Hi, we need a suction-driven floor cleaning robot for above-ground frame pools. Owners have a filter pump and nothing else, so it has to run off the pump's suction alone: no battery, no charger, nobody steering. Pools go up to 4.9 m round or 6.1 by 3.05 m, 1.3 m deep, with a soft vinyl liner that it mustn't damage. It should find its own way over the floor and get away from walls. The pumps draw 3,400 to 5,700 L/h and pull 0.3 bar at most. It takes the plain cuff of a standard 32 mm pool hose; we buy the 6 m hose, and the wall end is sorted. At 4,500 L/h I want at least 5 m a minute.

Anything bigger than half a millimetre stays in the cleaner, at least a litre of it. It mustn't drop out when the pump stops, and the owner empties it without tools. If a leaf blocks the intake, that mustn't wreck the cleaner or starve the pump. Children will turn the wheels by hand, both ways, and it has to survive that. For the carton, keep it within 350 by 350 mm and 330 mm high without the hose, and under 3 kg dry. It lives in chlorinated water and sun, and should last three seasons.

This is a cheap product, 100,000 a year. We have our own plastics moulding shop and a toolmaker, and the usual suppliers around us for turned, pressed, cast and formed metal, springs, rubber, foam, textiles and standard hardware. Assembly is by hand on a line. Can you work out a design?

# The design

## What the pump gives, and what it can break

At 4,500 L/h the cleaner gets 1.25 kg/s of water. That must drive it, steer it and carry the dirt.

The worst load is a blocked intake. The deck over the debris room is about 0.19 × 0.30 m, so 0.3 bar puts 0.057 m² × 30,000 Pa = 1.7 kN on it. The rooms inside are flooded and vented, so the pool's depth adds nothing.

Grip is small. With ballast the cleaner weighs 6.7 N in water. Even at a friction of 0.6 its tyres slip at 6.7 × 0.6 × 0.092 = 0.37 N m, both wheels together.

## Four choices that set the layout

| Question | Alternative | Why it loses | Taken |
|---|---|---|---|
| Where does the net go? | After the turbine | Rotor and chamber are 1.5 mm apart; stalks and grit would jam there | Net first, turbine in clean water |
| How to gear down 41:1? | One worm, module 1 on 12 mm | Its 4.8° lead locks above a friction of about 0.08, so a wheel turned by hand would strip it | Three spur stages |
| How to find a new heading? | Stop one wheel in reverse | The other runs 2.6 m round a 0.27 m radius: one and a half turns per cycle, with the stopped tyre scrubbing on the liner | Gear one wheel an eighth slower in reverse |
| What if the intake chokes? | A deck for the full suction | It must carry 1.7 kN | A relief valve: 0.06 bar, about 340 N |

Two large wheels stand on the centre line, with a guide roller at each end. A second pair of tyres would scrub on the liner in every turn.

## From jet to tyre

The nozzle's mouth is 36 × 13 mm, so the jet runs at 1.25e-3 / 468e-6 = 2.7 m/s. The 68 mm rotor has twelve curved vanes on each side of a web and an open middle for the water to cross. At 500 rpm its tip moves at 1.8 m/s, and the jet gives about 1.25 × (2.7 − 1.8) × 0.034 = 0.038 N m.

The stages are 10:50, 14:40 and 14:40, together 40.8:1. The first two have module 1; the last has 1.5, because it lies outside the gear case and meets sand.

| Axis | Needed | Available |
|---|---|---|
| Wheels, 4,500 L/h | 0.37 N m to slip both | 0.038 × 40.8 = 1.55 N m before losses |
| Wheels, 3,400 L/h, from rest | the same | 0.94 × 2.0 × 0.034 × 40.8 = 2.6 N m before losses |
| Speed | 5 m/min | 500 / 40.8 × π × 0.184 = 7.1 m/min |

The drive can lose three quarters of its torque and still slip the tyres. Wet plastic gears with 0.2 mm backlash for grit will lose much of it.

Each wheel runs on a fixed 8 mm axle. On dry land it carries about 13 N, 24 mm outside the seat: 13 × 24 / 50 = 6 MPa.

A child's hand fits between base and wheel, and open final gears could draw a finger in. So the frame has a collar round each pinion, and a cap pressed onto it, the gear guard, covers the mesh from outside. Toward the toothed disc a gap of 1.5 mm stays open at the collar's lowest point, so that sand falls out. The collar clears the lock lever by 4 mm.

## Reversing without a sensor

Four 5:1 stages, stacked on the turbine and lay shafts, turn a cam once in 625 turns of the turbine: 75 s at 500 rpm. The cam's lobe holds a rocker with three idlers in forward. At the lobe's cliff a 3 N spring snaps the rocker into reverse. A trip lever drops off the same cliff 105° later, and its 18 N spring throws the rocker forward again. Creeping gears into mesh with the cam would grind their teeth; here each shift is a snap.

The reverse idler has 14 teeth for the left wheel and 16 for the right. Per cycle the cleaner runs 6.3 m forward and 2.4 m back. The wheels differ by 0.32 m over a 0.27 m track, which turns it by 68°.

The cliff can't pass a nose backwards. So the cam is separate from its gear and is driven by a moulded pawl in 25 ratchet teeth. When a wheel is turned back by hand, the pawl clicks over.

## Catching and emptying

The intake is 119 × 45.5 mm, between two soft brushes. A flap heavier than water shuts it when the pump stops. The net has 0.4 mm openings, and its frame stands 0.3 mm from the tray wall. The tray holds about 190 × 300 × 35 mm = 2.0 L, less some 0.3 L for intake and brush pockets.

The whole base is the tray. Two levers round the wheel axes lock it, and suction presses it home. Pegs on the frame let it on one way round only.

## Sinking level, and the hose

Six steel plates of 104 × 36 × 3 mm, 0.53 kg together, lie low on the deck. Two foam rings sit high under the cover to hold it upright. The outlet turns in the case, so the hose doesn't wind up. Its spigot tapers from 32.6 to 31.7 mm, and the cuff wedges on it. An O-ring, squeezed from 2 to 1.6 mm, seals the joint under a hand-tightened nut. There are no cables.

## Pieces and processes at 100,000 a year

This volume pays for moulds, so snap fits, hinges and most bearings are moulded in.

| Pieces | Material | Process and what it asks |
|---|---|---|
| Cover, handle, base, wheels, hub caps | ASA, for sun | Injection moulding; even walls, draft |
| Frame, gear case halves, gear guards | ABS, shaded by the cover; lower half clear | Injection moulding; side slides for the frame's bores and collars |
| Gears, cam, rotor, gear plates, bush, levers, rollers, flap, valve, brush supports, swivel | Acetal, runs wet | Injection moulding; gates off running faces, or sunk in them |
| Rocker, cheek, trip lever | PBT-GF30, stiff under springs | Injection moulding |
| Tyres, brushes | TPE | Injection moulding; tyres over the wheels |
| Net frame, collar nut, hose tail | PP | Injection moulding; frame onto the die-cut polyester net |
| Axles, turbine and lay shafts | Stainless 316 | Cold heading; the axles' clip grooves are turned afterwards |
| Cross shafts | Stainless 316 hexagon bar | Cut and grooved |
| Ballast | Stainless 316 | Stamping |
| Three springs | Stainless 304 | Coiling |
| Floats | Closed-cell foam tube | Sawing |

Bought: hose end, O-ring, washers, eight retaining clips and 17 equal tapping screws.

## Assembly and service

1. Axles, relief valve and ballast go into the frame.
2. Gears, cam, levers and shafts are stacked on the outer gear plate; the inner plate locks them into one cassette, and rotor and bush follow.
3. The cassette and two springs go into the upturned case. Two screws close it, and four hold it to the frame.
4. Cross shafts, swivel and the finished cover follow.
5. Flap, rollers, brushes and net go into the base, and the base goes on.
6. Levers, pinions, toothed discs, gear guards and wheels close the sides; the hose tail, its nut and the hose come last.

With the base off, the gears can be seen through two windows in the deck and the clear lower case.

## Check against the brief

| Target | Verdict |
|---|---|
| 350 × 350 × 330 mm | Met: 300 wide, 313 long, 296 high over the spigot |
| Under 3 kg | Met on an estimate of 2.65 kg; to be weighed |
| 5 m/min at 4,500 L/h | 7.1 worked out; to be tested |
| Pumps of 3,400 to 5,700 L/h | To be tested at both ends |
| Whole floor, away from walls | To be tested; the 6.1 × 3.05 m pool is 6.8 m from corner to corner, more than the 6 m hose, so the buyer must say where its wall end sits |
| 32 mm plain cuff | Met by size; its grip to be tested |
| Keeps 0.5 mm | Met for what enters the intake, by the 0.4 mm mesh and, round its edge, the 0.2 mm slit between net frame and deck; missed for dirt that comes in behind the net, through the open relief valve or the four 2.5 mm deck drains; these openings need a screen of the same mesh, large enough for the valve still to pass full flow at 0.06 bar, and rinsed without tools, since a clogged one would put the 1.7 kN back on the deck |
| One litre | Met by volume, about 1.7 L; flow with a full tray to be tested |
| Nothing drops out at pump stop | To be tested |
| Emptied without tools | Met: two hand levers, some 6 N each, free the tray, and the net lifts out |
| Blocked intake | To be tested; the valve should pass full flow at 0.06 bar |
| Wheels turned by hand | Missed on the strongest pump, where a wheel held by a child may cost a tooth; ratchet and gear guards provided, to be tested |
| Liner, chlorine, sun, three seasons | To be tested |
| Cheap | Not costed |

Weak spots, all still open:
- It doesn't sense walls, and may push at one for up to 53 s at the rated speed. Its tyres then slip on the liner: a shorter forward run, or a clutch set below tyre slip, has to be worked out.
- It always turns to the same side. If that leaves floor uncleaned, the cam's timing must change.
- Under drive the body tips about 8° onto one roller, so only one brush presses on the floor at a time.
- In reverse the brushes run against their lay. Pick-up has to be tried both ways, and the tabs reshaped if it falls short.
- The levers open past the floor, so the owner must lift the cleaner or turn it over; the buyer has yet to agree.
- Each gear guard is held by its press fit alone, and needs a catch or screw as well.
- If a wheel jams on the strongest pump, the lay shaft gets 1.58 × 3.4 × 0.034 × 5 = 0.9 N m. That is 130 N on a tooth of its 14-tooth acetal gear and of the idlers. The left output gear meets its idler over only 5 mm, so with the left wheel held the root there sees 130 / (5 × 0.28) = 93 MPa. Acetal yields at about 70 MPa, so the tooth may fail. A slipping clutch must go between lay gear and lay shaft; its torque has to be worked out, and it adds pieces.
- The 304 springs are the metal parts most exposed to pitting, and should be wound from 316 wire.
- Seams leak a few per cent of the flow; the speed test must include this loss.

The model that follows has neither the clutch nor the screens yet, nor the guards' second hold and the 316 springs. All of these hold up its release, and so does the trial of the gear guards. Next:
1. Try the guarded final drive with a child-size test finger, then with sand.
2. Build in the torque limit and hold each wheel still in turn at 5,700 L/h.
3. Screen the deck's openings and measure the pressure lost there at 5,700 L/h, with the screens clean and dirty.

design.py (build123d, millimetres) builds the pieces and their assembly, and ends with product, the parts list, where each made piece names the folder of its shop programs. Its other words: bodies: what moves as one, the first standing still; joins: how the copies of a body hold; joints: a tree, each at 0 in the pose drawn; after: joints that move first; holds_by: the pair that keeps a setting, or hand, or load; lifted: off the floor for this move; stops: copies that meet at the end of a range; couples: gears, screws, belts and cables; followers: pushed along until they touch; rolls: how it runs on the floor; springs: their two ends; order: each copy with the way it comes from, and how far; show: about six seconds of the product at work; comes_out: pulls right out; along: threaded on before the wire is fixed; limbs: a latch, tab or flap that bends as part of its piece; yearly: how many are made in a year; spec: the ratings, loads, sizes and flows of such a product; lead: screwed in along its way; drives: what moves each axis; tolerances: datums, sizes and fits that matter, by piece. Part 1 of 3:

FILE: design.py
"""Two-wheeled pool floor cleaner, driven by the suction of the pool's filter pump.

Water: intake, flap, debris tray, net, nozzle, turbine, swivel, hose. A relief valve in the deck feeds the nozzle when intake or net is choked.
Drive: turbine, lay shaft, reversing rocker, and for each wheel an output gear, a cross shaft and a toothed disc.
Steering: forward, both wheels run alike. In reverse the left one is geared an eighth slower, so the cleaner backs along an arc,
always to the same side, and each cycle starts on a new heading.
It has no electric part, so no cable, board or sensor: the hose is its only supply.
X lies along the axles, and the lock levers point to the front, -Y.
"""

import functools
from math import acos, atan2, cos, degrees, pi, radians, sin, sqrt, tan

from build123d import *


# Mouldings
WALL, THIN_WALL = 2.4, 2
DRAFT = 1
RIB_DRAFT = 0.6
GAP = 0.3  # between shells
PLAY = 0.2  # on the diameter of a running fit
GRIP, LIGHT_GRIP = 0.08, 0.04  # on the diameter of a press fit; of a small or knurled one
SLIP = 0.1  # on the diameter of a fit that only locates
LEAD = 0.4  # lead-in chamfers
LAND = 7.5  # the length of a long bore that is left without draft
SNAP = 0.22  # a lip or ring that strips out of its mould

# Tapping screws ST3.5 x 16
SCREW_D, SCREW_L, SCREW_HEAD_D, SCREW_HEAD_H = 3.5, 16, 6.6, 2.9
PILOT_D, CLEAR_D, BOSS_D = 2.8, 4, 7.5

# Wheels
WHEEL_R = 92
AXLE_Z = WHEEL_R
TYRE_X, TYRE_W, TYRE_EDGE = 120, 30, 3
GROOVES = 40
WIDE_GROOVE, NARROW_GROOVE = (6.6, 2.4), (3, 1.2)  # width, depth
RIM_R, RIM_BEAD = 87, 0.8  # the tyre is moulded over the rim, and the bead keys it
HUB_D = 54
SPOKES, SPOKE_W, PANEL_R, PANEL_DEPTH = 5, 20, (36, 76), 0.4  # the panels between the spokes are closed, and guard the final drive
HUB_FLOOR = 22  # from the wheel's inner face
HUB_HEX, HUB_HEX_PLAY, HUB_SLEEVE_D = 12.5, 0.15, 15
WEB_SUNK, SPOKE_RIB = 2.5, 11
CAP_RING_Z, CAP_NOTCH = 1.6, 6
AXLE_D, AXLE_COLLAR_D, AXLE_END = 8, 10, 3
CLIP_GROOVE, CLIP_D, CLIP_T, CLIP_MOUTH = 7, 14, 0.9, 5.85  # DIN 6799 size 7
WASHER = (8.4, 16, 1.6)  # ISO 7089 M8

# Base
RIM_Z = AXLE_Z
BASE_W, BASE_L, END_R, BASE_CORNER = 98.5, 153.5, 350, 7  # half width and half length at the rim
BELLY_Z, BELLY_R, BELLY_EDGE = 12, 300, 4
BAND_X, BAND_R, BAND_SLOPE = 76, 287, 7  # the facet along each side of the belly
INTAKE_W, INTAKE_L, INTAKE_CORNER = 119, 45.5, 3
THROAT_SLOPE, THROAT_DRAFT = 23, 3  # rear wall, side walls
FLAP_LUG_X, FLAP_LUG_W, FLAP_LUG_Y = 23.5, 14, 6
BRIDGE_Y, BRIDGE_POST, BRIDGE_Z = 11.5, 10, 16
BRIDGE_NOTCH_Y, BRIDGE_NOTCH = 20, (5, 1.2)  # width, depth
SOCKET_Y, SOCKET_W, SOCKET_L, SOCKET_Z = 30.8, 10, 112, 24
CATCH_Z = 17  # the land that a brush support's barbs stand on
NOTCH_R, LOCK_LUG_W, LOCK_LUG_X = 15.5, 14, 105.5
KEY_Y, KEY_Z, KEY_D = -28, 87, 6  # pegs on the frame and notches in the rim let the base on one way round only
NET_Z, NET_RIBS_Y, NET_RIM, MESH_T = 62, (-95, -45, 45, 95), 7, 0.5
NET_BARS, NET_PITCH, NET_BAR_H = (3, 4), (36, 58), 5  # lengthwise and crosswise

# Guide rollers
ROLLER_Y, ROLLER_Z = 131, 29
ROLLER_D, ROLLER_END_D, ROLLER_W = 21, 16, 15
TRUNNION_D, TRUNNION_L = 4.6, 29.6
TRUNNION_THROAT, TRUNNION_BAND = 4.4, [-0.04, 0.1]  # the band keeps every trunnion wider than its throat
FORK_W = 17.6
MOUND = [  # half width, y and z of its inner edge and of its outer edge; how far its flank bows out
    (16.5, 127, 25.5, 16.5, 135.5, 25.5, 0.3),
    (20, 113, 27.5, 20.5, 141, 38, 2.5),
    (30, 94, 29, 33, 148.5, 52.6, 13),
]

# Brushes
TABS, TAB_W, TAB_PITCH = 6, 11.8, 17.8
BRUSH_T, BRUSH_TOP, BRUSH_BEND, BRUSH_TRAIL, BRUSH_SLOPE = 1.4, 12.8, 4.5, 15, 8
STUD_PITCH, STUD_D, STUD_HEAD, STUD_Z = 40.5, 3.2, 5, 10
SUPPORT_L, SUPPORT_Z, FINGER_T, BARB = 93, 7.5, 1.6, 0.7

# Intake flap
FLAP_Y, FLAP_Z = 16, 41  # its hinge
FLAP_SLOPE, FLAP_L, FLAP_T, FLAP_OPEN = 17, 41, 2, 45
HEEL_W, HEEL_L, HEEL_RIB_X = 26, 9, 10  # its stop when open

# Lock levers
LEVER_X, RING_D, RING_T, ARM_T, PADDLE_T = 99.3, 56, 11, 9.4, 30.5
LEVER_OPEN = 130
JOURNAL_D, JOURNAL_X = 24, 111.2
DETENT_L, DETENT_T = 20, 3  # the spring finger
DETENT_DEPTH, DETENT_TIP, DETENT_FLANK, DETENT_PRELOAD = 1, 0.8, 50, 0.2  # some 6 N at the paddle lift its nub out
STOP_T, GATE_PLAY, GATE_FLARE = 3, 2.5, 4.5

# Cover: z, half width, half length, radius of the ends, radius of the corners. Above the rim
DOME = [
    (RIM_Z, 147.3, 156.5, 352, 51),
    (102, 146.6, 155.4, 348, 51.3),
    (122, 145.2, 151.5, 335, 52),
    (150, 142.5, 141, 305, 53),
    (176, 137.5, 124, 270, 54),
    (197, 128, 100, 230, 54),
    (211, 106, 76, 190, 50),
    (219, 68, 52, 115, 40),
    (222, 32, 32, 40, 28),
]
TOP_Z = DOME[-1][0]
WELL = [(90, 119, 103), (122, 112, 105), (154, 90, 112)]  # x, half length and height of a wheel well
WELL_Z = 88
VENTS, VENT_R, VENT_SIZE = 12, 38, (11, 3)
HANDLE_Y, HANDLE_X, HANDLE_Z, HANDLE_W, HANDLE_H = 66, 52, TOP_Z, 24, 42
FLOAT_X, FLOAT_Z, FLOAT_D, FLOAT_BORE, FLOAT_L = 58, 184, 40, 16, 20
BLEED_D, COLLAR_D = 3, 56.6

# Frame
DECK_Z = 74
TOWER_X, TOWER_Y, TOWER_Z, TOWER_D, TOWER_PILOT = 70, 122, 136, 13, 25
BALLAST_X, BALLAST_Y, BALLAST_PAD, BALLAST_PLATES = -4, (-89, 95), 1, 3  # with the floats, the cleaner sinks level and weighs 6.7 N in water
BALLAST_SIZE, BALLAST_CORNER, BALLAST_PITCH, BALLAST_HOLE = (104, 36, 3), 4, 80, 4.4
GUSSET_Y, GUSSET_Z, GUSSET_FOOT = 11, 140, 16
DECK_RIBS_Y, DECK_RIB_T, DECK_RIB_Z = (-65, 73), 1.8, 104
STAND_OFF = (14, 1.6)  # a fin under the deck at each crossing of the net's bars
SPRUE_AT, SPRUE_D = (NET_PITCH[0] / 2, -NET_PITCH[1]), 4.6  # the sprue is cut off level with the fins, between the bars
INSPECTION_X, INSPECTION_Y = (26, 68), [(-27, -4), (4, 27)]  # two windows under the gear room
DRAINS, DRAIN_D = [(-80, -80), (-80, 60), (40, -45), (80, 90)], 2.5

# Relief valve. It opens at 0.02 bar and passes the pump's whole flow at 0.06
VALVE_AT, PORT_D, VALVE_D, VALVE_T, VALVE_LIFT = (-59, 0), 36, 40, 2, 6.5
STEM_D, GUIDE_D, SPIDER_ARMS, SPIDER_H = 7, 10, 3, 8
VALVE_SPRING = {"outer": 11.8, "wire": 0.7, "active_coils": 9, "free_length": 30, "fitted_length": 18}
VALVE_WASHER = (4.3, 12, 1)  # ISO 7093 M4

# Final drive
FINAL_M, DISC_TEETH, PINION_TEETH, FINAL_SHIFT = 1.5, 40, 14, 0.25
DISC_X, DISC_W = 111.5, 8
SPLIT_Z = 118  # all shafts of the gearbox lie in its split
CROSS_Y = -sqrt((FINAL_M * (DISC_TEETH + PINION_TEETH) / 2) ** 2 - (SPLIT_Z - AXLE_Z) ** 2)
CROSS_HEX, CROSS_END_X, CROSS_END_R, SLEEVE_D = 6, 122.5, 2.6, 11
SHAFT_CLIP_GROOVE, SHAFT_CLIP_D, SHAFT_CLIP_T, SHAFT_CLIP_MOUTH = 5, 11, 0.7, 4.1  # DIN 6799 size 5
GUARD_D, GUARD_X, GUARD_GAP = 32, 119, 1.5  # the frame's collar round each pinion: its diameter at its end, that end, and its gap to the toothed disc
GUARD_L, GUARD_LID = 8, 4.5  # its cap reaches so far over the collar, and stands so far off the collar's end

# Gearbox
MODULE, BACKLASH, PRESSURE_ANGLE = 1, 0.2, 20
SMALL_TEETH, LARGE_TEETH, SHIFT = 10, 50, 0.35
IDLER_TEETH, OUTPUT_TEETH = 14, 40
REVERSE_TEETH, REVERSE_SHIFTS = (14, 16), (0.76, -0.29)  # the reverse idler's left and right half, shifted to one centre distance
SMALL_W, LARGE_W, IDLER_W, END_PLAY = 6, 5, 14.5, 0.2
LEFT_TRACK, OUTPUT_W = 6.5, (5, 6)  # so much of each idler's width serves the left output gear; the widths of the left and right one
SUN_W = 6.5  # through all end play, each half of the reverse idler stays clear of the teeth that the other half meets
DIMPLE_AT, DIMPLE_D, DIMPLE_DEPTH = (4.8, 0), 2.4, 0.5  # a small gear's gate lies sunk in its running face
STAGE = 5.7  # from one timer gear to the next
LAY_Y = 2
TURBINE_Y = LAY_Y + MODULE * (SMALL_TEETH + LARGE_TEETH) / 2
SHAFT_D, TIP_D, SQUARE, GEAR_HUB_D = 5, 3, 3.7, 9
BUSH_D, BUSH_FLANGE, BUSH_DEPTH = 7, (10, 3), 4.4
OUTPUT_SHOULDER_D, OUTPUT_PILOT_D, OUTPUT_BOSS_D, OUTPUT_SOCKET = 12.6, 7, 15, 13
ROTOR_R, ROTOR_W, VANES, VANE_T = 34, 38, 12, 2
VANE_R, VANE_SWEEP = (19, 26), (3, 14)  # the radii of a vane's inner edge and middle; the degrees by which its middle and tip lean into the jet
CHAMBER_X, CHAMBER_R, CHAMBER_FRONT = 21, 35.5, -19.5
NOZZLE_Y, NOZZLE_W, NOZZLE_Z = (-2, 11), 36, 73.5
SHROUD_Y = TURBINE_Y - CHAMBER_R - 0.2  # the nozzle's front wall runs on up to the split, so the whole jet goes through the vanes
GEAR_ROOM_Y, GEAR_ROOM_H, GEAR_ROOM_R = (-54.5, 61), 32, 20
PLATE_GAP, PLATE_W = 0.7, 18  # the two gear plates stand so far off the room's walls
BAR_R, BAR_ANGLES, BAR_SIZE, BAR_PEG_D = 28.6, (130, -45), (7.4, 4), 2.6  # their two bars, about the lay shaft and the turbine shaft
ROCKER_SWING, ROCKER_T, CHEEK_T, LINK_W, PIN_D = 20, 3, 2, 7.5, 5
PIN_TIP_D, SUN_HUB_D, SPIGOT_D, SPIGOT_H = 3.4, 8, 6.2, 1.4
OUTER_IDLER_R, NOSE_ARM, NOSE_LAND = 18, 24, 3  # the land in degrees of the cam
FORK_R, FORK_EAR, ANVIL_R, ANVIL_T = (26.3, 30.5), 9, (14, 22), 3  # the ears in degrees
TRIP_SWING, TRIP_T = 24, 4
FORWARD_SET = 0.1  # the forward mesh stands so much too deep, since its load opens it by the play of the bearings
CAM_R, CAM_LOW, CAM_W = 21.5, 10.5, 5
CAM_LOBE, CAM_RISE, CAM_UNDERCUT = 155, 70, 6  # degrees; the lobe ends in a cliff
CAM_JOURNAL_D, CAM_RIM = 8.8, 4.3  # the cam gear rides on the journal; the rim ends so far from that gear, clear of the rocker's plate
RATCHET_TEETH, RATCHET_R, RATCHET_DEPTH = 25, 21, 1  # inside the cam gear's rim
PAWL_R, PAWL_T, PAWL_W, PAWL_PRELOAD = 19.3, 1.8, 2.4, 0.2  # the radius at its root; its thickness along the radius
PAWL_FOOT, PAWL_TIP = -20, 60  # degrees from the cliff
SPRING_PAD, ROCKER_SPRING_ARM, TRIP_SPRING_ARM = -6, 20, -20  # from the lay shaft
SPRING_L = GEAR_ROOM_H + SPRING_PAD
ROCKER_SPRING = {"outer": 7, "wire": 0.5, "active_coils": 8, "free_length": 38, "fitted_length": SPRING_L}
TRIP_SPRING = {"outer": 10, "wire": 0.9, "active_coils": 9, "free_length": 47, "fitted_length": SPRING_L}

# Outlet: a spigot for the plain cuff of 32 mm (1 1/4 inch) pool hose, held to the swivel by a collar nut
HOSE_BORE, HOSE_D, HOSE_PITCH, HOSE_RIBS, CUFF_D, CUFF_L = 32, 40, 7, 16, 38, 30
HOSE_SPIGOT_D = 32.6  # at its root; it tapers to under the hose's bore, and the cuff wedges on it
NECK_BORE, NECK_Z = 36, 212
THREAD_D, THREAD_PITCH, THREAD_DEPTH, THREAD_TURNS, THREAD_L = 46, 4, 1, 2, 12  # a coarse moulded thread
SWIVEL_Z, SWIVEL_D, SWIVEL_FLANGE_D, WING_D = 251, 41, 62, 55
ORING, ORING_SEAT = (36, 2), (40.8, 1.6)  # the seat's diameter, and the height that the ring is squeezed to
NUT_D, NUT_RIBS, NUT_TRAVEL = 52, 8, 9
TAIL_FLANGE, TAIL_NOSE, TAIL_KEYS, TAIL_KEY = (43.4, 3), 7, 4, (2, 3)  # each key's width, and how deep it stands in its notch
HOSE_FLOAT_D, HOSE_FLOAT_BORE, HOSE_FLOAT_L, HOSE_FLOAT_Z = 56, 38, 40, 340


# Places that follow from the sizes

def polar(r, angle):
    return r * cos(radians(angle)), r * sin(radians(angle))


def corner(a, b, opposite):
    """The angle between sides a and b of a triangle."""
    return degrees(acos((a * a + b * b - opposite * opposite) / (2 * a * b)))


def lean(height, angle=DRAFT):
    return height * tan(radians(angle))


DECK_TOP = DECK_Z + WALL
STAND_OFF_Z = NET_Z + NET_BAR_H + END_PLAY
WELL_X = BASE_W - WALL - GAP  # the outside of the frame at the rim
AXLE_X = WELL_X - WALL - 0.6  # the inner end of the axle's seat
COLLAR_X = JOURNAL_X - LAND
HUB_X = DISC_X + DISC_W
WASHER_X = HUB_X + HUB_FLOOR + END_PLAY
CLIP_X = [AXLE_X - SLIP - CLIP_T, WASHER_X + WASHER[2] + SLIP]  # the inner faces of each axle's two clips
SHAFT_CLIP_X = [AXLE_X, HUB_X + END_PLAY]
GUARD_MOUTH_R = FINAL_M * (DISC_TEETH / 2 + 1 - FINAL_SHIFT) + GUARD_GAP  # about the wheel's axis
SUPPORT_W = SOCKET_W - 2.5 * PLAY
BRUSH_Y = SOCKET_Y - SUPPORT_W / 2  # the face of a support that carries the brush
STEM_Z = DECK_Z + SPIDER_H + VALVE_SPRING["fitted_length"]

PARTITION_X = CHAMBER_X + WALL
INNER_PLATE_X = PARTITION_X + PLATE_GAP
CHEEK_X = INNER_PLATE_X + WALL + END_PLAY
IDLER_X = CHEEK_X + CHEEK_T + END_PLAY
OUTPUT_X = [IDLER_X + END_PLAY, IDLER_X + IDLER_W - END_PLAY - OUTPUT_W[1]]  # the left faces of their teeth
ROCKER_X = IDLER_X + IDLER_W + END_PLAY
TRIP_X = ROCKER_X + ROCKER_T + END_PLAY + CAM_W / 2  # its middle
CAM_GEAR_X = TRIP_X + CAM_W / 2 + GAP  # the inner face of its teeth
TIMER_X = [TRIP_X + CAM_W / 2 + END_PLAY + k * STAGE for k in range(4)]  # the inner faces of the four pinions
OUTER_PLATE_X = TIMER_X[3] + SMALL_W + END_PLAY
GEAR_ROOM_X = OUTER_PLATE_X + WALL + PLATE_GAP
ROTOR_HUB = (-CHAMBER_X + BUSH_FLANGE[1] + END_PLAY, CHAMBER_X - 2 * END_PLAY)
TIP_L = BUSH_DEPTH - END_PLAY
TURBINE_SHAFT_X, LAY_SHAFT_X = ROTOR_HUB[0] - TIP_L, CHEEK_X - TIP_L
SHAFT_END_X = TIMER_X[3] + SMALL_W + TIP_L
OUTPUT_ENDS = [CHAMBER_X - WALL - OUTPUT_SOCKET, GEAR_ROOM_X + WALL]  # the mouths of their hexagon sockets
CROSS_L = [CROSS_END_X + OUTPUT_ENDS[0] + OUTPUT_SOCKET - 1, CROSS_END_X - OUTPUT_ENDS[1] + OUTPUT_SOCKET - 1]
ROCKER_SPRING_AT, TRIP_SPRING_AT = (CHEEK_X + ROCKER_SPRING["outer"] / 2, LAY_Y + ROCKER_SPRING_ARM), (TRIP_X, LAY_Y + TRIP_SPRING_ARM)
LUG_OUT, SOCKET_DEPTH = 8, 3
CASE_LUGS = [(-CHAMBER_X - LUG_OUT, -8), (GEAR_ROOM_X + LUG_OUT, 44), (-CHAMBER_X - LUG_OUT, 54), (GEAR_ROOM_X + LUG_OUT, -48)]  # the first two locate
CLOSING_LUGS = [(46, GEAR_ROOM_Y[0] - LUG_OUT), (46, GEAR_ROOM_Y[1] + LUG_OUT)]
BREATHER_AT = (60, 0)

# The rocker's idlers, about the lay shaft. Forward, the two lower idlers drive; in reverse, the upper one
IDLER_R = MODULE * IDLER_TEETH
OUTPUT_R = MODULE * (IDLER_TEETH + OUTPUT_TEETH) / 2
REVERSE_OUT = MODULE * ((REVERSE_TEETH[1] - IDLER_TEETH) / 2 + REVERSE_SHIFTS[1])  # the reverse idler's centres are so much longer
OUTER_ANGLE = 180 + corner(OUTER_IDLER_R, LAY_Y - CROSS_Y, OUTPUT_R - FORWARD_SET)
INNER_IDLER = polar(IDLER_R, OUTER_ANGLE + corner(IDLER_R, OUTER_IDLER_R, IDLER_R))
OUTER_IDLER = polar(OUTER_IDLER_R, OUTER_ANGLE)
REVERSE_IDLER = polar(IDLER_R + REVERSE_OUT, 180 - corner(IDLER_R + REVERSE_OUT, LAY_Y - CROSS_Y, OUTPUT_R + REVERSE_OUT) - ROCKER_SWING)
IDLERS = [INNER_IDLER, OUTER_IDLER, REVERSE_IDLER]
NOSE_ANGLE = corner(CAM_R, TURBINE_Y - LAY_Y, NOSE_ARM)  # seen from the cam, the two noses stand so far above and below the lay shaft
RATIO = LARGE_TEETH / SMALL_TEETH * OUTPUT_TEETH / IDLER_TEETH * DISC_TEETH / PINION_TEETH


# Features that many pieces share

ADD, CUT, KEEP = Mode.ADD, Mode.SUBTRACT, Mode.INTERSECT


def drafted(sketch, z0, z1, angle=DRAFT):
    """The sketch, laid at z0 and narrowing toward z1."""
    solids = [Solid.extrude(face.moved(Pos(0, 0, z0)), (0, 0, z1 - z0)) for face in sketch.faces()]
    if angle:
        neutral = Plane((0, 0, z0), z_dir=(0, 0, z1 - z0))
        solids = [s.draft([f for f in s.faces() if abs(f.normal_at().Z) < 0.5], neutral, angle) for s in solids]
    return Compound(solids)


def block(x0, x1, y0, y1, z0, z1, r=0, angle=DRAFT):
    """A box that narrows from z0 toward z1."""
    with BuildSketch() as outline:
        with Locations(((x0 + x1) / 2, (y0 + y1) / 2)):
            Rectangle(abs(x1 - x0), abs(y1 - y0))
        if r:
            fillet(outline.vertices(), r)
    return drafted(outline.sketch, z0, z1, angle)


def post(d, z0, z1, at=(0, 0), angle=RIB_DRAFT):
    """A round of diameter d at z0 that narrows toward z1; with a negative angle it widens."""
    plane = Plane((*at, z0), x_dir=(1, 0, 0), z_dir=(0, 0, z1 - z0))
    if not angle:
        return Solid.make_cylinder(d / 2, abs(z1 - z0), plane)
    return Solid.make_cone(d / 2, d / 2 - lean(abs(z1 - z0), angle), abs(z1 - z0), plane)


def mouth(d, z, way, at=(0, 0)):
    """The lead-in of a hole that runs from z along way."""
    return post(d + 2 * LEAD, z, z + way * 1.5 * LEAD, at, 45)


def turned(*points):
    """A solid of revolution about Z from its half section (r, z)."""
    return Solid.revolve(Face(Wire.make_polygon([(r, 0, z) for r, z in points])), 360, Axis.Z)


def across(points, x0, x1):
    """A prism along X from its section (y, z)."""
    return Solid.extrude(Face(Wire.make_polygon([(x0, y, z) for y, z in points])), (x1 - x0, 0, 0))


def prism(points, z0, z1, angle=RIB_DRAFT):
    """A polygon (x, y), laid at z0 and narrowing toward z1."""
    return drafted(Face(Wire.make_polygon(points)), z0, z1, angle)


def along_x(x, y, z, turn=0, outward=1):
    """The place of a piece whose own Z runs along X, or against it."""
    return Pos(x, y, z) * Plane.YZ.location * Rot(0, 0, turn) * Rot(0 if outward > 0 else 180, 0, 0)


def both_sides(shape):
    return [shape, shape.mirror(Plane.YZ)]


def both_ends(shape):
    return [shape, shape.mirror(Plane.XZ)]


def plan(half_w, half_l, end_r, corner_r):
    """The cleaner's outline from above: straight sides, bowed ends, round corners."""
    side = half_l - end_r + sqrt(end_r**2 - half_w**2)
    with BuildSketch() as outline:
        with BuildLine():
            ThreePointArc((half_w, side), (0, half_l), (-half_w, side))
            Line((-half_w, side), (-half_w, -side))
            ThreePointArc((-half_w, -side), (0, -half_l), (half_w, -side))
            Line((half_w, -side), (half_w, side))
        make_face()
        fillet(outline.vertices(), corner_r)
    return outline.sketch


def base_plan(inset):
    return plan(BASE_W - inset, BASE_L - inset, END_R - inset, BASE_CORNER - inset)


def trunnion_seat(x0, x1, y, z, way):
    """A round seat behind two lips; it opens upward (way 1) or downward (-1)."""
    throat, r = TRUNNION_THROAT / 2, TRUNNION_THROAT / 2 + SNAP
    half = [(throat, 0), (throat, 1.6), (throat + 1.4, 8)]
    with BuildPart() as seat:
        add(post(2 * r, 0, x1 - x0, angle=0).moved(along_x(x0, y, z)))
        add(across([(y + s * u, z + way * v) for s, side in ((1, half), (-1, half[::-1])) for u, v in side], x0, x1))
    return seat.part


# Base

@functools.cache
def belly(inset):
    """The base's outer body, or the room so far inside it."""
    band = BAND_R - inset
    reach = BASE_W + 5
    edge = band - lean(reach - BAND_X, BAND_SLOPE)
    with BuildPart() as body:
        add(drafted(base_plan(inset), RIM_Z, 0))
        add(post(2 * (BELLY_R - inset), -reach, reach, angle=0).moved(along_x(0, 0, BELLY_Z + BELLY_R)), mode=KEEP)
        facets = turned((0, -reach), (edge, -reach), (band + lean(BAND_X, BAND_SLOPE), 0), (edge, reach), (0, reach))
        add(facets.moved(along_x(0, 0, BELLY_Z + BAND_R)), mode=KEEP)
        walls = [f for f in body.faces() if abs(f.normal_at().Z) < 0.1]
        floor = [f for f in body.faces() if f.normal_at().Z < -0.1]
        fillet([e for f in walls for e in f.edges() if any(e in g.edges() for g in floor)], BELLY_EDGE - inset / 2)
    return body.part


@functools.cache
def fork(inset):
    """The two flared cheeks that carry the rear guide roller, or the rooms inside them."""
    sections = []
    for w0, y0, z0, w1, y1, z1, bow in MOUND:
        inner, outer = Vector(w0 - 0.7 * inset, y0, z0 + 1.05 * inset), Vector(w1 - 0.7 * inset, y1 - 0.7 * inset, z1 + 1.05 * inset)
        right = [inner, (inner + outer) / 2 + (bow, 0, 0), outer]
        left = [Vector(-p.X, p.Y, p.Z) for p in right[::-1]]
        sections.append(Wire([Edge.make_three_point_arc(*right), Edge.make_line(outer, left[0]), Edge.make_three_point_arc(*left), Edge.make_line(left[-1], inner)]))
    with BuildPart() as cheeks:
        add(Solid.make_loft(sections))
        half = FORK_W / 2 + inset
        add(block(-half, half, 80, 160, MOUND[0][2] - 1, 60, angle=RIB_DRAFT), mode=CUT)
        if inset:
            seat = TRUNNION_D / 2 + inset
            add(block(-40, 40, ROLLER_Y - seat - 1, 160, 20, ROLLER_Z + seat), mode=CUT)
    return cheeks.part


def on_flap(length, height=0):
    """The point (y, z) so far along the shut flap's underside from its hinge."""
    y, z = polar(length, 180 + FLAP_SLOPE)
    dy, dz = polar(height - FLAP_T / 2, 90 + FLAP_SLOPE)
    return FLAP_Y + y + dy, FLAP_Z + z + dz


@functools.cache
def throat(grow):
    """The intake's passage up to the flap's seat, or the outside of its walls."""
    w, front, rear = INTAKE_W / 2 + grow, -INTAKE_L / 2 - grow, INTAKE_L / 2 + grow / cos(radians(THROAT_SLOPE))
    with BuildPart() as passage:
        add(block(-w, w, front, 60, BELLY_Z, 50, angle=THROAT_DRAFT))
        add(across([(-40, BELLY_Z), (rear, BELLY_Z), (rear - lean(40, THROAT_SLOPE), BELLY_Z + 40), (-40, BELLY_Z + 40)], -70, 70), mode=KEEP)
        fillet([e for e in passage.edges() if e.center().Y > 0 and e.bounding_box().size.Z > 1], INTAKE_CORNER + grow)
        add(across([on_flap(-20), on_flap(60), (-45, 0), (40, 0)], -70, 70), mode=KEEP)
        # The flap's two hinge lugs, hollow from above
        lug = block(FLAP_LUG_X - FLAP_LUG_W / 2 + grow, FLAP_LUG_X + FLAP_LUG_W / 2 - grow, FLAP_LUG_Y + grow - 0.4, 30, 45, BRIDGE_Z + grow, r=3.5 - grow)
        add(both_sides(lug), mode=CUT)
        # The bridge between them: a front wall and a hollow post, with a pocket on each side
        post_w = BRIDGE_POST / 2 - grow
        add(block(-post_w, post_w, BRIDGE_Y + grow, 30, 45, BRIDGE_Z + grow), mode=CUT)
        if not grow:
            add(block(-FLAP_LUG_X, FLAP_LUG_X, BRIDGE_Y - 0.3, BRIDGE_Y + WALL + 0.2, 45, BRIDGE_Z, angle=RIB_DRAFT), mode=CUT)
            # A notch in the post's foot, over the rear brush's middle stud
            width, depth = BRIDGE_NOTCH
            add(block(-width / 2, width / 2, BRIDGE_NOTCH_Y - 1, BRIDGE_NOTCH_Y + 1.5, BRIDGE_Z - 2, BRIDGE_Z + depth, angle=THROAT_DRAFT))
    return passage.part


@functools.cache
def socket():
    """The rear brush support's pocket."""
    y0, y1 = SOCKET_Y - SOCKET_W / 2, SOCKET_Y + SOCKET_W / 2
    with BuildPart() as pocket:
        add(block(-SOCKET_L / 2, SOCKET_L / 2, y0, y1, BELLY_Z, SOCKET_Z, angle=RIB_DRAFT))
        # Room for what is left of the support's gate
        add(block(-3, 3, y1 - 3, y1 - 0.2, SOCKET_Z, SOCKET_Z + 0.6))
    return pocket.part


@functools.cache
def socket_ends():
    """The window in which a barb catches. The support's finger covers it, and leaves gaps finer than the net's mesh"""
    top = SOCKET_Z + 5
    half = SOCKET_W / 2 + lean(top - CATCH_Z, THROAT_DRAFT)
    return block(SOCKET_L / 2 - 1, SOCKET_L / 2 + WALL + 1.5, SOCKET_Y - half, SOCKET_Y + half, top, CATCH_Z, angle=THROAT_DRAFT)


def axle_notch():
    """The notch in each side of the base that passes the lock lever's hub."""
    return post(2 * NOTCH_R, BASE_W - 5, LOCK_LUG_X + 3, angle=0).moved(along_x(0, 0, AXLE_Z))


def key_notch():
    """The notch in each side of the rim that takes the frame's peg"""
    half = KEY_D / 2 + 1
    return block(BASE_W - 5, BASE_W + 2, KEY_Y - half, KEY_Y + half, RIM_Z, KEY_Z - KEY_D / 2 - GAP, angle=THROAT_DRAFT)


def lock_lug_core():
    return block(BASE_W, LOCK_LUG_X - 2, WALL - LOCK_LUG_W / 2, LOCK_LUG_W / 2 - WALL, AXLE_Z - NOTCH_R + 3, AXLE_Z - RING_D / 2 + 2.3 * WALL)


@functools.cache
def make_base():
    with BuildPart() as inside:
        add(belly(WALL))
        add(both_ends(fork(WALL)))
        add(throat(WALL), mode=CUT)
        half_w, half_l = SOCKET_W / 2 + WALL, SOCKET_L / 2 + WALL
        add(both_ends(block(-half_l, half_l, SOCKET_Y - half_w, SOCKET_Y + half_w, BELLY_Z, SOCKET_Z + WALL)), mode=CUT)
        # Ribs that the net rests on
        for y in NET_RIBS_Y:
            add(both_sides(block(BASE_W - 9, BASE_W, y - 1.1, y + 1.1, BELLY_Z, NET_Z, angle=RIB_DRAFT)), mode=CUT)
        # Cradles of the flap's hinge
        cradle = block(FLAP_LUG_X - FLAP_LUG_W / 2, FLAP_LUG_X - FLAP_LUG_W / 2 + WALL + 1, FLAP_Y - 4.6, FLAP_Y + 5, BRIDGE_Z, FLAP_Z + 3, angle=RIB_DRAFT)
        add(both_sides(cradle), mode=CUT)
        # Ribs that the open flap's heel meets
        tilt = radians(FLAP_OPEN - FLAP_SLOPE)
        heel_y, heel_z = FLAP_Y + HEEL_L * cos(tilt), FLAP_Z - HEEL_L * sin(tilt) - FLAP_T / 2 * cos(tilt)
        add(both_sides(block(HEEL_RIB_X - 1, HEEL_RIB_X + 1, FLAP_Y - 2, heel_y + 2.5, BRIDGE_Z, heel_z, angle=RIB_DRAFT)), mode=CUT)
    with BuildPart() as base:
        add(belly(0))
        add(both_ends(fork(0)))
        # Lugs that the lock levers take
        with BuildPart(mode=Mode.PRIVATE) as lug:
            add(block(BASE_W - 2, LOCK_LUG_X, -LOCK_LUG_W / 2, LOCK_LUG_W / 2, AXLE_Z - 10, AXLE_Z - RING_D / 2))
            reach, half = RING_D / 2 - WALL - GAP, LOCK_LUG_W / 2
            add(post(2 * reach, 0, LOCK_LUG_X + 1, angle=0).moved(along_x(0, 0, AXLE_Z)), mode=KEEP)
            # A ramp on the side that the skirt comes from draws the base home
            ramp = [(half - 4, AXLE_Z - reach), (half + 1, AXLE_Z - reach + 2.4), (half + 1, AXLE_Z - reach)]
            add(across(ramp, BASE_W - 3, LOCK_LUG_X + 1), mode=CUT)
        add(both_sides(lug.part))
        add(inside.part, mode=CUT)
        add(both_sides(axle_notch()) + both_sides(key_notch()) + both_sides(lock_lug_core()), mode=CUT)
        add(throat(0), mode=CUT)
        add(both_ends(socket()), mode=CUT)
        add([end for side in both_sides(socket_ends()) for end in both_ends(side)], mode=CUT)
        add(both_ends(trunnion_seat(-TRUNNION_L / 2 - 2 * GAP, TRUNNION_L / 2 + 2 * GAP, ROLLER_Y, ROLLER_Z, -1)), mode=CUT)
        add(trunnion_seat(-FLAP_LUG_X, FLAP_LUG_X, FLAP_Y, FLAP_Z, 1), mode=CUT)
    return base.part


@functools.cache
def make_guide_roller():
    r, end, half = ROLLER_D / 2, ROLLER_END_D / 2, ROLLER_W / 2
    with BuildPart() as roller:
        with BuildSketch(Plane.XZ):
            with BuildLine():
                Polyline((end, half), (3.5, half), (3.4, half + 1), (TRUNNION_D / 2, half + 1), (TRUNNION_D / 2, TRUNNION_L / 2 - LEAD),
                         (TRUNNION_D / 2 - LEAD, TRUNNION_L / 2), (0, TRUNNION_L / 2), (0, 0), (r, 0))
                Spline((r, 0), (r - 0.6, half - 3), (end, half), tangents=((-0.02, 1), (-1, 0.6)))
            make_face()
        revolve(axis=Axis.Z)
        # Cored from each end
        add(turned((3.6, half + 0.1), (end - 1.2, half + 0.1), (end - 1.4, 1), (3.8, 1)), mode=CUT)
        add(post(2, TRUNNION_L / 2, 1), mode=CUT)
        mirror(about=Plane.XY)
    return roller.part


@functools.cache
def make_brush_support():
    """Lies on its back: X along the bar, Y up, Z toward the brush."""
    half, tip, top = SUPPORT_L / 2, (SOCKET_L - 2 * PLAY) / 2, SOCKET_Z
    barb, catch = SOCKET_L / 2 + BARB, CATCH_Z + PLAY
    with BuildPart() as support:
        with BuildSketch(mode=Mode.PRIVATE) as outline:
            right = [(half, SUPPORT_Z), (half, top - FINGER_T), (tip - FINGER_T, top - FINGER_T), (tip - FINGER_T, SUPPORT_Z - 1), (tip, SUPPORT_Z - 1),
                     (tip, catch), (barb, catch), (barb, catch + 0.7), (tip, catch + 3.5), (tip - 0.5, top)]
            Polygon(*right, *[(-x, y) for x, y in right[::-1]], align=None)
        add(drafted(outline.sketch, 0, SUPPORT_W, RIB_DRAFT))
        # Hollow from the back
        add(both_sides(block(1, half - 2, SUPPORT_Z + 2, top - 2, 0, SUPPORT_W - 2)), mode=CUT)
        for k in (-1, 0, 1):
            head = SUPPORT_W + BRUSH_T
            stud = turned((0, SUPPORT_W), (STUD_D / 2, SUPPORT_W), (STUD_D / 2, head), (STUD_HEAD / 2, head + 0.1), (STUD_HEAD / 2, head + 1),
                          (STUD_D / 2 - LEAD, head + 2.4), (0, head + 2.4))
            add(stud.moved(Pos(k * STUD_PITCH, STUD_Z)))
    return support.part


def brush_face(r):
    """Root, start of the bend, its middle and its end, and the tip of the brush's face that bends at radius r."""
    outer = BRUSH_BEND + BRUSH_T
    high = outer / cos(radians(BRUSH_SLOPE)) + lean(BRUSH_TRAIL - outer, BRUSH_SLOPE)
    bend = [(outer + y, high + z) for y, z in (polar(r, 180 + share * (90 - BRUSH_SLOPE)) for share in (0, 0.5, 1))]
    return [(outer - r, BRUSH_TOP), *bend, (BRUSH_TRAIL, bend[2][1] - lean(BRUSH_TRAIL - bend[2][0], BRUSH_SLOPE))]


@functools.cache
def make_brush():
    """A comb of six soft tabs that trail on the floor; its root's front face lies at y = 0."""
    half = (TABS - 1) * TAB_PITCH / 2 + TAB_W / 2
    front, back = brush_face(BRUSH_BEND + BRUSH_T), brush_face(BRUSH_BEND)
    with BuildPart() as brush:
        with BuildSketch(Plane.YZ):
            with BuildLine():
                Polyline(front[1], front[0], back[0], back[1])
                ThreePointArc(*back[1:4])
                Polyline(back[3], back[4], front[4], front[3])
                ThreePointArc(*front[1:4])
            make_face()
        extrude(amount=half, both=True)
        with BuildSketch():
            with Locations((0, BRUSH_TRAIL / 2 - 1.5)), GridLocations(TAB_PITCH, 0, TABS, 1):
                RectangleRounded(TAB_W, BRUSH_TRAIL + 3, 1.8)
            Rectangle(2 * half, 2 * (BRUSH_T + 0.6))
        extrude(amount=BRUSH_TOP, mode=KEEP)
        with BuildSketch(Plane.XZ):
            with Locations((0, STUD_Z)), GridLocations(STUD_PITCH, 0, 3, 1):
                Circle(STUD_D / 2 - GRIP / 2)
        extrude(amount=-BRUSH_T, mode=CUT)
    return brush.part


@functools.cache
def make_intake_flap():
    """Heavier than water, it shuts the intake when the pump stops. Its hinge is the X axis, and it reaches toward -Y."""
    half, cradle = INTAKE_W / 2 + 1, FLAP_LUG_X - FLAP_LUG_W / 2
    with BuildPart() as flap:
        with BuildSketch(Plane.XY.offset(-FLAP_T / 2)):
            with Locations((0, -FLAP_L / 2)):
                RectangleRounded(2 * half, FLAP_L, 3)
            with Locations((cradle + 1.7, 0), (-cradle - 1.7, 0)):
                Rectangle(4.4, 14, mode=CUT)
            # The heel stops it short of the net, and from falling over when the tray is tipped out
            Rectangle(HEEL_W, HEEL_L, align=(Align.CENTER, Align.MIN))
        extrude(amount=FLAP_T)
        add(post(TRUNNION_D, -FLAP_LUG_X, FLAP_LUG_X, angle=0).moved(along_x(0, 0, 0)))
    return flap.part


# Lock levers

LEVER_BACK = [(-20, 6), (-60, 2), (-96, -6), (-134, -2.5), (-138.5, -7)]
PADDLE_FACE = [(-138.5, -7), (-119, -21), (-96, -28)]
LEVER_BELLY = [(-96, -28), (-55, -22), (-15, -20)]
PADDLE_PLAN = [(-93, 0), (-93, ARM_T), (-96, 27), (-103, PADDLE_T), (-119, PADDLE_T), (-131, 16), (-139, 0)]
PADDLE_RIBS = (0.14, 0.3, 0.46, 0.62)


@functools.cache
def lever_body(inset):
    """Arm and paddle as one body, or the room in them. Z runs outward along the axle."""
    with BuildSketch() as side:
        with BuildLine():
            Polyline(LEVER_BELLY[-1], *LEVER_BACK)
            ThreePointArc(*PADDLE_FACE)
            ThreePointArc(*LEVER_BELLY)
        make_face()
        if inset:
            offset(amount=-inset, kind=Kind.INTERSECTION)
    with BuildSketch(Plane.XZ) as top:
        with BuildLine():
            Polyline(PADDLE_PLAN[-1], (-139, -9), (0, -9), (0, ARM_T), *PADDLE_PLAN[1:3], PADDLE_PLAN[3], PADDLE_PLAN[4])
            ThreePointArc(*PADDLE_PLAN[4:])
        make_face()
        fillet([v for v in top.vertices() if v.Y > 1 and v.X < -1], 3.5)
        if inset:
            offset(amount=-inset, kind=Kind.INTERSECTION)
    with BuildPart() as body:
        add(drafted(side.sketch, 0, PADDLE_T + 1, RIB_DRAFT))
        if not inset:
            face = Edge.make_three_point_arc(*PADDLE_FACE)
            for share in PADDLE_RIBS:
                centre = face @ share + (face % share).rotate(Axis.Z, 90) * 0.9
                add(post(3.4, 0, PADDLE_T + 1, (centre.X, centre.Y)))
        extrude(top.sketch, amount=40, both=True, mode=KEEP)
    return body.part


DETENT_X = JOURNAL_D / 2 + 0.6  # the finger's inner face
DETENT_BEND = degrees((DETENT_DEPTH + DETENT_PRELOAD) / (DETENT_L - GAP))
GATE_R = 18  # from here outward the gate flares


def detent_nub(tip, root):
    """The section of the finger's nub, or of a notch in the journal, on the X axis."""
    narrow, wide = DETENT_TIP / 2, DETENT_TIP / 2 + (root - tip) / tan(radians(DETENT_FLANK))
    return [(tip, narrow), (tip, -narrow), (root, -wide), (root, wide)]


@functools.cache
def detent_window():
    """The opening round the lever's spring finger, which stands on the skirt."""
    nub = detent_nub(JOURNAL_D / 2 - DETENT_DEPTH - DETENT_PRELOAD, DETENT_X)
    back, end, inner = DETENT_X + DETENT_T, nub[3][1] + 1, DETENT_X - 2.8
    with BuildPart() as window:
        add(prism([(inner, end + 2), (inner, -DETENT_L), (back - 1, -DETENT_L), (back - 0.6, -DETENT_L - 1), (back + 2, 1 - DETENT_L), (back + 3, end + 2)], 0, RING_T))
        add(prism([*nub[:3], (DETENT_X, -DETENT_L - 2), (back, -DETENT_L - 2), (back, end), (DETENT_X, end), nub[3]], RING_T, 0), mode=CUT)
    return window.part


def lever_gate():
    """The gap in the ring's skirt that faces down when the lever is open. It flares, and steers the base's lug in."""
    lug, out = LOCK_LUG_W / 2, RING_D / 2 + 2
    gap = [(-lug - 1.5, -GATE_R), (-lug - 1.5 - GATE_FLARE, -out), (lug + GATE_FLARE, -out), (lug + GATE_PLAY, -GATE_R)]
    return prism(gap, 0, RING_T - WALL, THROAT_DRAFT).moved(Rot(0, 0, -LEVER_OPEN))


@functools.cache
def make_right_lock_lever():
    bore, ring, web = (JOURNAL_D + PLAY) / 2, RING_D / 2, RING_T - WALL
    lug = LOCK_LUG_W / 2
    with BuildPart() as lever:
        add(lever_body(0))
        add(lever_body(WALL), mode=CUT)
        add(post(RING_D, 0, RING_T))
        # The skirt holds the base's lug; its gate lets the lug out when the lever is open
        add(turned((bore + WALL, 0), (ring - WALL, 0), (ring - WALL - lean(web), web), (bore + WALL + lean(web), web)), mode=CUT)
        add(lever_gate(), mode=CUT)
        # Ribs that meet the lug at each end of the swing; the second follows the gate's flare
        add(block(lug, lug + STOP_T, -ring, -bore + 3, web, 0, angle=RIB_DRAFT) & post(RING_D - WALL, 0, web))
        face = [(-lug, 3 - bore), (-lug, -GATE_R), (-lug - GATE_FLARE, -ring - 2)]
        add(prism([*face, *[(x - STOP_T, y) for x, y in face[::-1]]], web, 0).moved(Rot(0, 0, -LEVER_OPEN)) & post(RING_D - 1.6, 0, web))
        # A spring finger beside the hub, whose nub is pressed into the journal's notches
        add(post(2 * bore, 0, RING_T), mode=CUT)
        add(block(DETENT_X - 2.6, DETENT_X + DETENT_T + 1, -4, 4, RING_T, 0, angle=0))
        add(block(DETENT_X - 0.2, DETENT_X + DETENT_T + 0.2, -ring, 0, web, 0, angle=RIB_DRAFT) & post(RING_D - WALL, 0, web))
        add(detent_window(), mode=CUT)
    return lever.part


@functools.cache
def make_left_lock_lever():
    with BuildPart() as lever:
        add(make_right_lock_lever())
        mirror(about=Plane.XY, mode=Mode.REPLACE)
    return lever.part


# Cover and frame

@functools.cache
def dome(inset):
    """The cover's outer body, or the room so far inside it."""
    sections = []
    for k, (z, half_w, half_l, end_r, corner_r) in enumerate(DOME):
        below, above = DOME[max(k - 1, 0)], DOME[min(k + 1, len(DOME) - 1)]
        slope = atan2((below[1] + below[2] - above[1] - above[2]) / 2, above[0] - below[0]) if k else 0
        side = inset * cos(slope)
        outline = plan(half_w - side, half_l - side, end_r - side, corner_r - side).wire()
        quarter = Wire((outline & Solid.make_box(200, 200, 2, Plane((0, 0, -1)))).edges())
        spots = sorted((quarter @ (i / 12) for i in range(13)), key=lambda p: atan2(p.Y, p.X))
        half = [(p.X, p.Y) for p in spots] + [(-p.X, p.Y) for p in spots[-2:0:-1]]
        points = [Vector(way * x, way * y, z - inset * sin(slope)) for way in (1, -1) for x, y in half]
        sections.append(Wire([Edge.make_spline(points, periodic=True, parameters=list(range(len(points) + 1)))]))
    return Solid.make_loft(sections)


@functools.cache
def well(grow):
    """The room of the right wheel, or the outside of its arch."""
    sections = []
    for x, half_l, high in WELL:
        points = [Vector(x, (half_l + grow) * cos(radians(a)), WELL_Z + (high + grow) * sin(radians(a))) for a in range(0, 181, 10)]
        sections.append(Wire([Edge.make_spline(points, parameters=list(range(len(points)))), Edge.make_line(points[-1], points[0])]))
    return Solid.make_loft(sections)


def outboard(x):
    """All that lies outside a side wall which passes x at the rim and leans with the draft."""
    side = [(x - lean(RIM_Z), -200, 0), (200, -200, 0), (200, -200, 250), (x + lean(250 - RIM_Z), -200, 250)]
    return Solid.extrude(Face(Wire.make_polygon(side)), (0, 400, 0))


def at_corners(x, y):
    return [(sx * x, sy * y) for sx in (-1, 1) for sy in (-1, 1)]


TOWERS = at_corners(TOWER_X, TOWER_Y)
BALLAST_SCREWS = [(BALLAST_X + side * BALLAST_PITCH / 2, y) for side in (-1, 1) for y in BALLAST_Y]
BALLAST_LEVELS = [DECK_TOP + BALLAST_PAD + k * BALLAST_SIZE[2] for k in range(BALLAST_PLATES + 1)]
HANDLE_SCREWS = [(-HANDLE_X, HANDLE_Y), (HANDLE_X, HANDLE_Y)]
COLLAR_Z = NECK_Z + WALL + 4 * END_PLAY


def handle_pad(at, inset):
    return post(HANDLE_W + 2 - 2 * inset, HANDLE_Z - inset, HANDLE_Z - 24, at, -8)


def vents():
    """They let the air out of the cover and out of its two hollow pegs."""
    bleeds = [post(BLEED_D, TOP_Z - 7, TOP_Z + 1, (x, 0), THROAT_DRAFT) for x in (-FLOAT_X, FLOAT_X)]
    slot = block(VENT_R - VENT_SIZE[0] / 2, VENT_R + VENT_SIZE[0] / 2, -VENT_SIZE[1] / 2, VENT_SIZE[1] / 2, TOP_Z - 9, TOP_Z + 1, r=1.4, angle=THROAT_DRAFT)
    return [slot.moved(Rot(0, 0, 360 / VENTS * k)) for k in range(VENTS)] + bleeds


@functools.cache
def make_cover():
    with BuildPart() as inside:
        add(dome(THIN_WALL))
        add([handle_pad(at, WALL) for at in HANDLE_SCREWS])
        # Bosses for the frame's screws
        for at in TOWERS:
            add(post(BOSS_D, TOWER_Z, 180, at, -RIB_DRAFT), mode=CUT)
        # The collar that keeps the swivel in
        add(post(COLLAR_D + 2 * THIN_WALL, COLLAR_Z, TOP_Z, angle=-DRAFT), mode=CUT)
        # Hollow pegs for the trim floats, each with a single rib across it as their stop
        for x in (-FLOAT_X, FLOAT_X):
            add(post(FLOAT_BORE + 0.4, FLOAT_Z, TOP_Z, (x, 0), -RIB_DRAFT), mode=CUT)
            add(block(x - 0.8, x + 0.8, -18, 18, TOP_Z, FLOAT_Z + FLOAT_L, angle=RIB_DRAFT), mode=CUT)
    with BuildPart() as cover:
        add(dome(0))
        add([handle_pad(at, 0) for at in HANDLE_SCREWS])
        add(inside.part, mode=CUT)
        add(both_sides(well(0)), mode=CUT)
        add(post(COLLAR_D, COLLAR_Z - 1, TOP_Z + 1), mode=CUT)
        add(vents(), mode=CUT)
        add([post(FLOAT_BORE - 3, FLOAT_Z, TOP_Z - 6, (x, 0)) for x in (-FLOAT_X, FLOAT_X)], mode=CUT)
        add([post(CLEAR_D, HANDLE_Z - 5, HANDLE_Z + 1, at, 0) for at in HANDLE_SCREWS], mode=CUT)
        add([post(PILOT_D, TOWER_Z, TOWER_Z + TOWER_PILOT, at) for at in TOWERS], mode=CUT)
    return cover.part


@functools.cache
def handle_body(inset):
    reach, high, half = HANDLE_X + HANDLE_W / 2 - inset, HANDLE_H - inset, HANDLE_W / 2 - inset
    with BuildPart() as body:
        with BuildSketch(Plane.XZ):
            with BuildLine():
                Polyline((reach - 8, high), (reach, 0), (-reach, 0), (8 - reach, high), close=True)
            make_face()
            fillet(vertices().group_by(Axis.Y)[-1], 26 - inset)
        extrude(amount=half + 1, both=True)
        add(block(-reach - 1, reach + 1, -half, half, 0, HANDLE_H, angle=3), mode=KEEP)
        fillet([e for e in body.edges() if e.center().Z > 1 and abs(e.center().Y) > 1], 7 - inset)
    return body.part


def handle_eye():
    """The room for the fingers."""
    reach = HANDLE_X - 7
    with BuildPart() as eye:
        with BuildSketch(Plane.XZ):
            Polygon((reach, 0), (reach - 3, HANDLE_H - 13), (3 - reach, HANDLE_H - 13), (-reach, 0), align=None)
            fillet(vertices().group_by(Axis.Y)[-1], 14)
        extrude(amount=HANDLE_W, both=True)
    return eye.part


@functools.cache
def make_handle():
    """A bow, open from below, with an air bleed at its top"""
    with BuildPart() as inside:
        add(handle_body(WALL))
        for x in (-HANDLE_X, HANDLE_X):
            add(post(BOSS_D - 0.5, 0, HANDLE_H, (x, 0), -RIB_DRAFT), mode=CUT)
    with BuildPart() as handle:
        add(handle_body(0))
        add(inside.part, mode=CUT)
        add(handle_eye(), mode=CUT)
        add(post(BLEED_D, HANDLE_H - 2 * WALL, HANDLE_H, angle=THROAT_DRAFT), mode=CUT)
        add([post(PILOT_D, 0, HANDLE_H - 11, (x, 0)) for x in (-HANDLE_X, HANDLE_X)], mode=CUT)
    return handle.part


def nozzle(grow, z0, z1):
    return block(-NOZZLE_W / 2 - grow, NOZZLE_W / 2 + grow, NOZZLE_Y[0] - grow, NOZZLE_Y[1] + grow, z0, z1, r=1 + grow, angle=RIB_DRAFT)

@functools.cache
def journal():
    """What stands out of the right wheel well's wall: the lever's journal round the axle's seat, and the pinion's bearing and collar."""
    with BuildPart() as bosses:
        add(post(JOURNAL_D + 0.1, WELL_X - 1, JOURNAL_X))
        notch = prism(detent_nub(JOURNAL_D / 2 - DETENT_DEPTH, DETENT_X), JOURNAL_X, WELL_X + 1)
        add([notch.moved(Rot(0, 0, angle)) for angle in (0, LEVER_OPEN)], mode=CUT)
        # Hollow between sleeve and skin, with a rib behind each notch
        sleeve, skin = AXLE_COLLAR_D / 2 + WALL, JOURNAL_D / 2 - WALL
        with BuildPart(mode=CUT):
            add(turned((sleeve - 0.2, JOURNAL_X), (skin, JOURNAL_X), (skin - 0.2, WELL_X), (sleeve, WELL_X)))
            for angle in (0, LEVER_OPEN / 2, LEVER_OPEN):
                add(block(-skin - 1, skin + 1, -1.1, 1.1, WELL_X, JOURNAL_X, angle=RIB_DRAFT).moved(Rot(0, 0, angle)), mode=CUT)
        add(post(SLEEVE_D + 2 * WALL + 0.6, WELL_X - 1, JOURNAL_X, (CROSS_Y, SPLIT_Z - AXLE_Z)))
        add(post(KEY_D, WELL_X - 1, BASE_W, (KEY_Y, KEY_Z - AXLE_Z)))
        # A collar keeps fingers off the pinion. It is open toward the toothed disc, and sand falls out at its lower lip
        with BuildPart(mode=Mode.PRIVATE) as collar:
            pinion_at = (CROSS_Y, SPLIT_Z - AXLE_Z)
            add(post(GUARD_D, GUARD_X, WELL_X - 1, pinion_at, -RIB_DRAFT))
            add(post(GUARD_D - 2 * THIN_WALL, GUARD_X, WELL_X - 1, pinion_at), mode=CUT)
            add(post(2 * GUARD_MOUTH_R, GUARD_X, WELL_X - 1), mode=CUT)
        add(collar.part)
    return bosses.part.moved(along_x(0, 0, AXLE_Z))


def side_bores():
    """The seat of the right axle, with a land at each end, and the bearing of the right pinion."""
    tail, collar, land = (AXLE_D + LIGHT_GRIP) / 2, (AXLE_COLLAR_D - LIGHT_GRIP) / 2, AXLE_X + LAND
    seat = turned((0, AXLE_X), (tail, AXLE_X), (tail, land), (tail + GAP, COLLAR_X), (collar, COLLAR_X), (collar, JOURNAL_X - LEAD), (collar + LEAD, JOURNAL_X), (0, JOURNAL_X))
    bearing = post(SLEEVE_D + PLAY, JOURNAL_X, WELL_X + GAP).fuse(post(CROSS_HEX + 2, WELL_X + GAP, AXLE_X))
    return [seat.moved(along_x(0, 0, AXLE_Z)), bearing.moved(along_x(0, CROSS_Y, SPLIT_Z))]


def valve_guide_bore():
    return post(STEM_D + PLAY, DECK_Z, STEM_Z - VALVE_LIFT, VALVE_AT)


def tower_cores():
    """The hollows under the towers and posts."""
    towers = [post(TOWER_D - 2 * WALL, TOWER_Z - WALL, DECK_Z, at, -DRAFT) for at in TOWERS]
    return towers + [post(3.6, SPLIT_Z - SCREW_L - WALL, DECK_Z, at, -RIB_DRAFT) for at in CASE_LUGS]


BALLAST_SCREW_TIP = BALLAST_LEVELS[-1] - SCREW_L


def ballast_pilots():
    return [post(PILOT_D, BALLAST_LEVELS[0], BALLAST_SCREW_TIP - 0.6, at) for at in BALLAST_SCREWS]


@functools.cache
def make_frame():
    """A shallow tub that plugs the base, with a wheel well on each side."""
    with BuildPart() as arch:
        add(well(THIN_WALL))
        add(dome(THIN_WALL + GAP), mode=KEEP)
        add(outboard(WELL_X - WALL), mode=KEEP)
    with BuildPart() as room:
        add(well(0))
        add(outboard(WELL_X), mode=KEEP)
    with BuildPart() as frame:
        add(drafted(base_plan(WALL + GAP), RIM_Z, DECK_Z))
        add(drafted(base_plan(0), RIM_Z, RIM_Z + WALL, 12))
        add(drafted(base_plan(2 * WALL + GAP - lean(WALL)), RIM_Z + WALL, DECK_TOP), mode=CUT)
        add(both_sides(arch.part))
        add(both_sides(room.part), mode=CUT)
        add(both_sides(journal()))
        # A seat for each axle's inner clip between two gussets
        add(both_sides(block(AXLE_X, WELL_X - 1.5, -8, 8, DECK_TOP - 1, AXLE_Z + 8, angle=0)))
        for y in (-GUSSET_Y, GUSSET_Y):
            side = [(WELL_X - GUSSET_FOOT, DECK_TOP - 1), (WELL_X - 1.5, DECK_TOP - 1), (WELL_X - 0.5, GUSSET_Z), (WELL_X - 3, GUSSET_Z)]
            gusset = Solid.extrude(Face(Wire.make_polygon([(x, y - WALL / 2, z) for x, z in side])), (0, WALL, 0))
            add(both_sides(gusset & block(0, 100, y - 1.15, y + 1.15, DECK_TOP - 1, GUSSET_Z, angle=0.55)))
        # Towers for the cover, posts for the gear case, bosses for the ballast
        add([post(TOWER_D, TOWER_Z, DECK_TOP - 1, at, -DRAFT) for at in TOWERS])
        add([post(BOSS_D, SPLIT_Z - WALL, DECK_TOP - 1, at, -RIB_DRAFT) for at in CASE_LUGS])
        add([post(BOSS_D, DECK_Z + 1, end, at) for at in BALLAST_SCREWS for end in (BALLAST_LEVELS[0], BALLAST_SCREW_TIP - 2.2)])
        # Ribs that stiffen the deck against the suction, and fins under it that keep the net off the nozzle
        half, rib_x = DECK_RIB_T / 2, CASE_LUGS[0][0]
        add([block(1.2 - WELL_X, WELL_X - 1.2, y - half, y + half, DECK_TOP - 1, DECK_RIB_Z, angle=RIB_DRAFT) for y in DECK_RIBS_Y])
        add(block(rib_x - half, rib_x + half, *DECK_RIBS_Y, DECK_TOP - 1, DECK_RIB_Z, angle=RIB_DRAFT))
        with BuildSketch(mode=Mode.PRIVATE) as fins:
            with GridLocations(*NET_PITCH, *NET_BARS):
                Rectangle(*STAND_OFF)
        add([drafted(fins.sketch, DECK_Z, STAND_OFF_Z, RIB_DRAFT), post(SPRUE_D, DECK_Z, STAND_OFF_Z, SPRUE_AT)])
        # The relief valve's port, with a spider that carries the stem's guide
        add(post(PORT_D, DECK_TOP, DECK_Z, VALVE_AT, THROAT_DRAFT), mode=CUT)
        arm = block(0, PORT_D / 2 + 3, -half, half, DECK_Z, DECK_Z + SPIDER_H, angle=RIB_DRAFT)
        add([arm.moved(Pos(*VALVE_AT) * Rot(0, 0, 360 / SPIDER_ARMS * k)) for k in range(SPIDER_ARMS)])
        add(post(GUIDE_D, DECK_Z, STEM_Z - VALVE_LIFT, VALVE_AT))
        add(valve_guide_bore(), mode=CUT)
        # With the base off, the gears are seen through these windows and the clear lower case
        (x0, x1), sill = INSPECTION_X, SPLIT_Z - GEAR_ROOM_H - WALL - GAP
        for y0, y1 in INSPECTION_Y:
            add(block(x0, x1, y0, y1, sill, DECK_TOP - 1, r=5, angle=-RIB_DRAFT))
            add(block(x0 + 2, x1 - 2, y0 + 2, y1 - 2, sill, DECK_Z, r=3, angle=RIB_DRAFT), mode=CUT)
        add(tower_cores(), mode=CUT)
        add([post(CLEAR_D, TOWER_Z, TOWER_Z - WALL, at, 0) for at in TOWERS], mode=CUT)
        add([post(PILOT_D, SPLIT_Z - WALL, SPLIT_Z - SCREW_L, at) for at in CASE_LUGS], mode=CUT)
        add(ballast_pilots(), mode=CUT)
        add([bore for right in side_bores() for bore in both_sides(right)], mode=CUT)
        # The nozzle's hole, and a drain in each bay between the ribs
        add(nozzle(WALL, DECK_TOP, DECK_Z), mode=CUT)
        add([post(DRAIN_D, DECK_TOP, DECK_Z, at) for at in DRAINS], mode=CUT)
    return frame.part
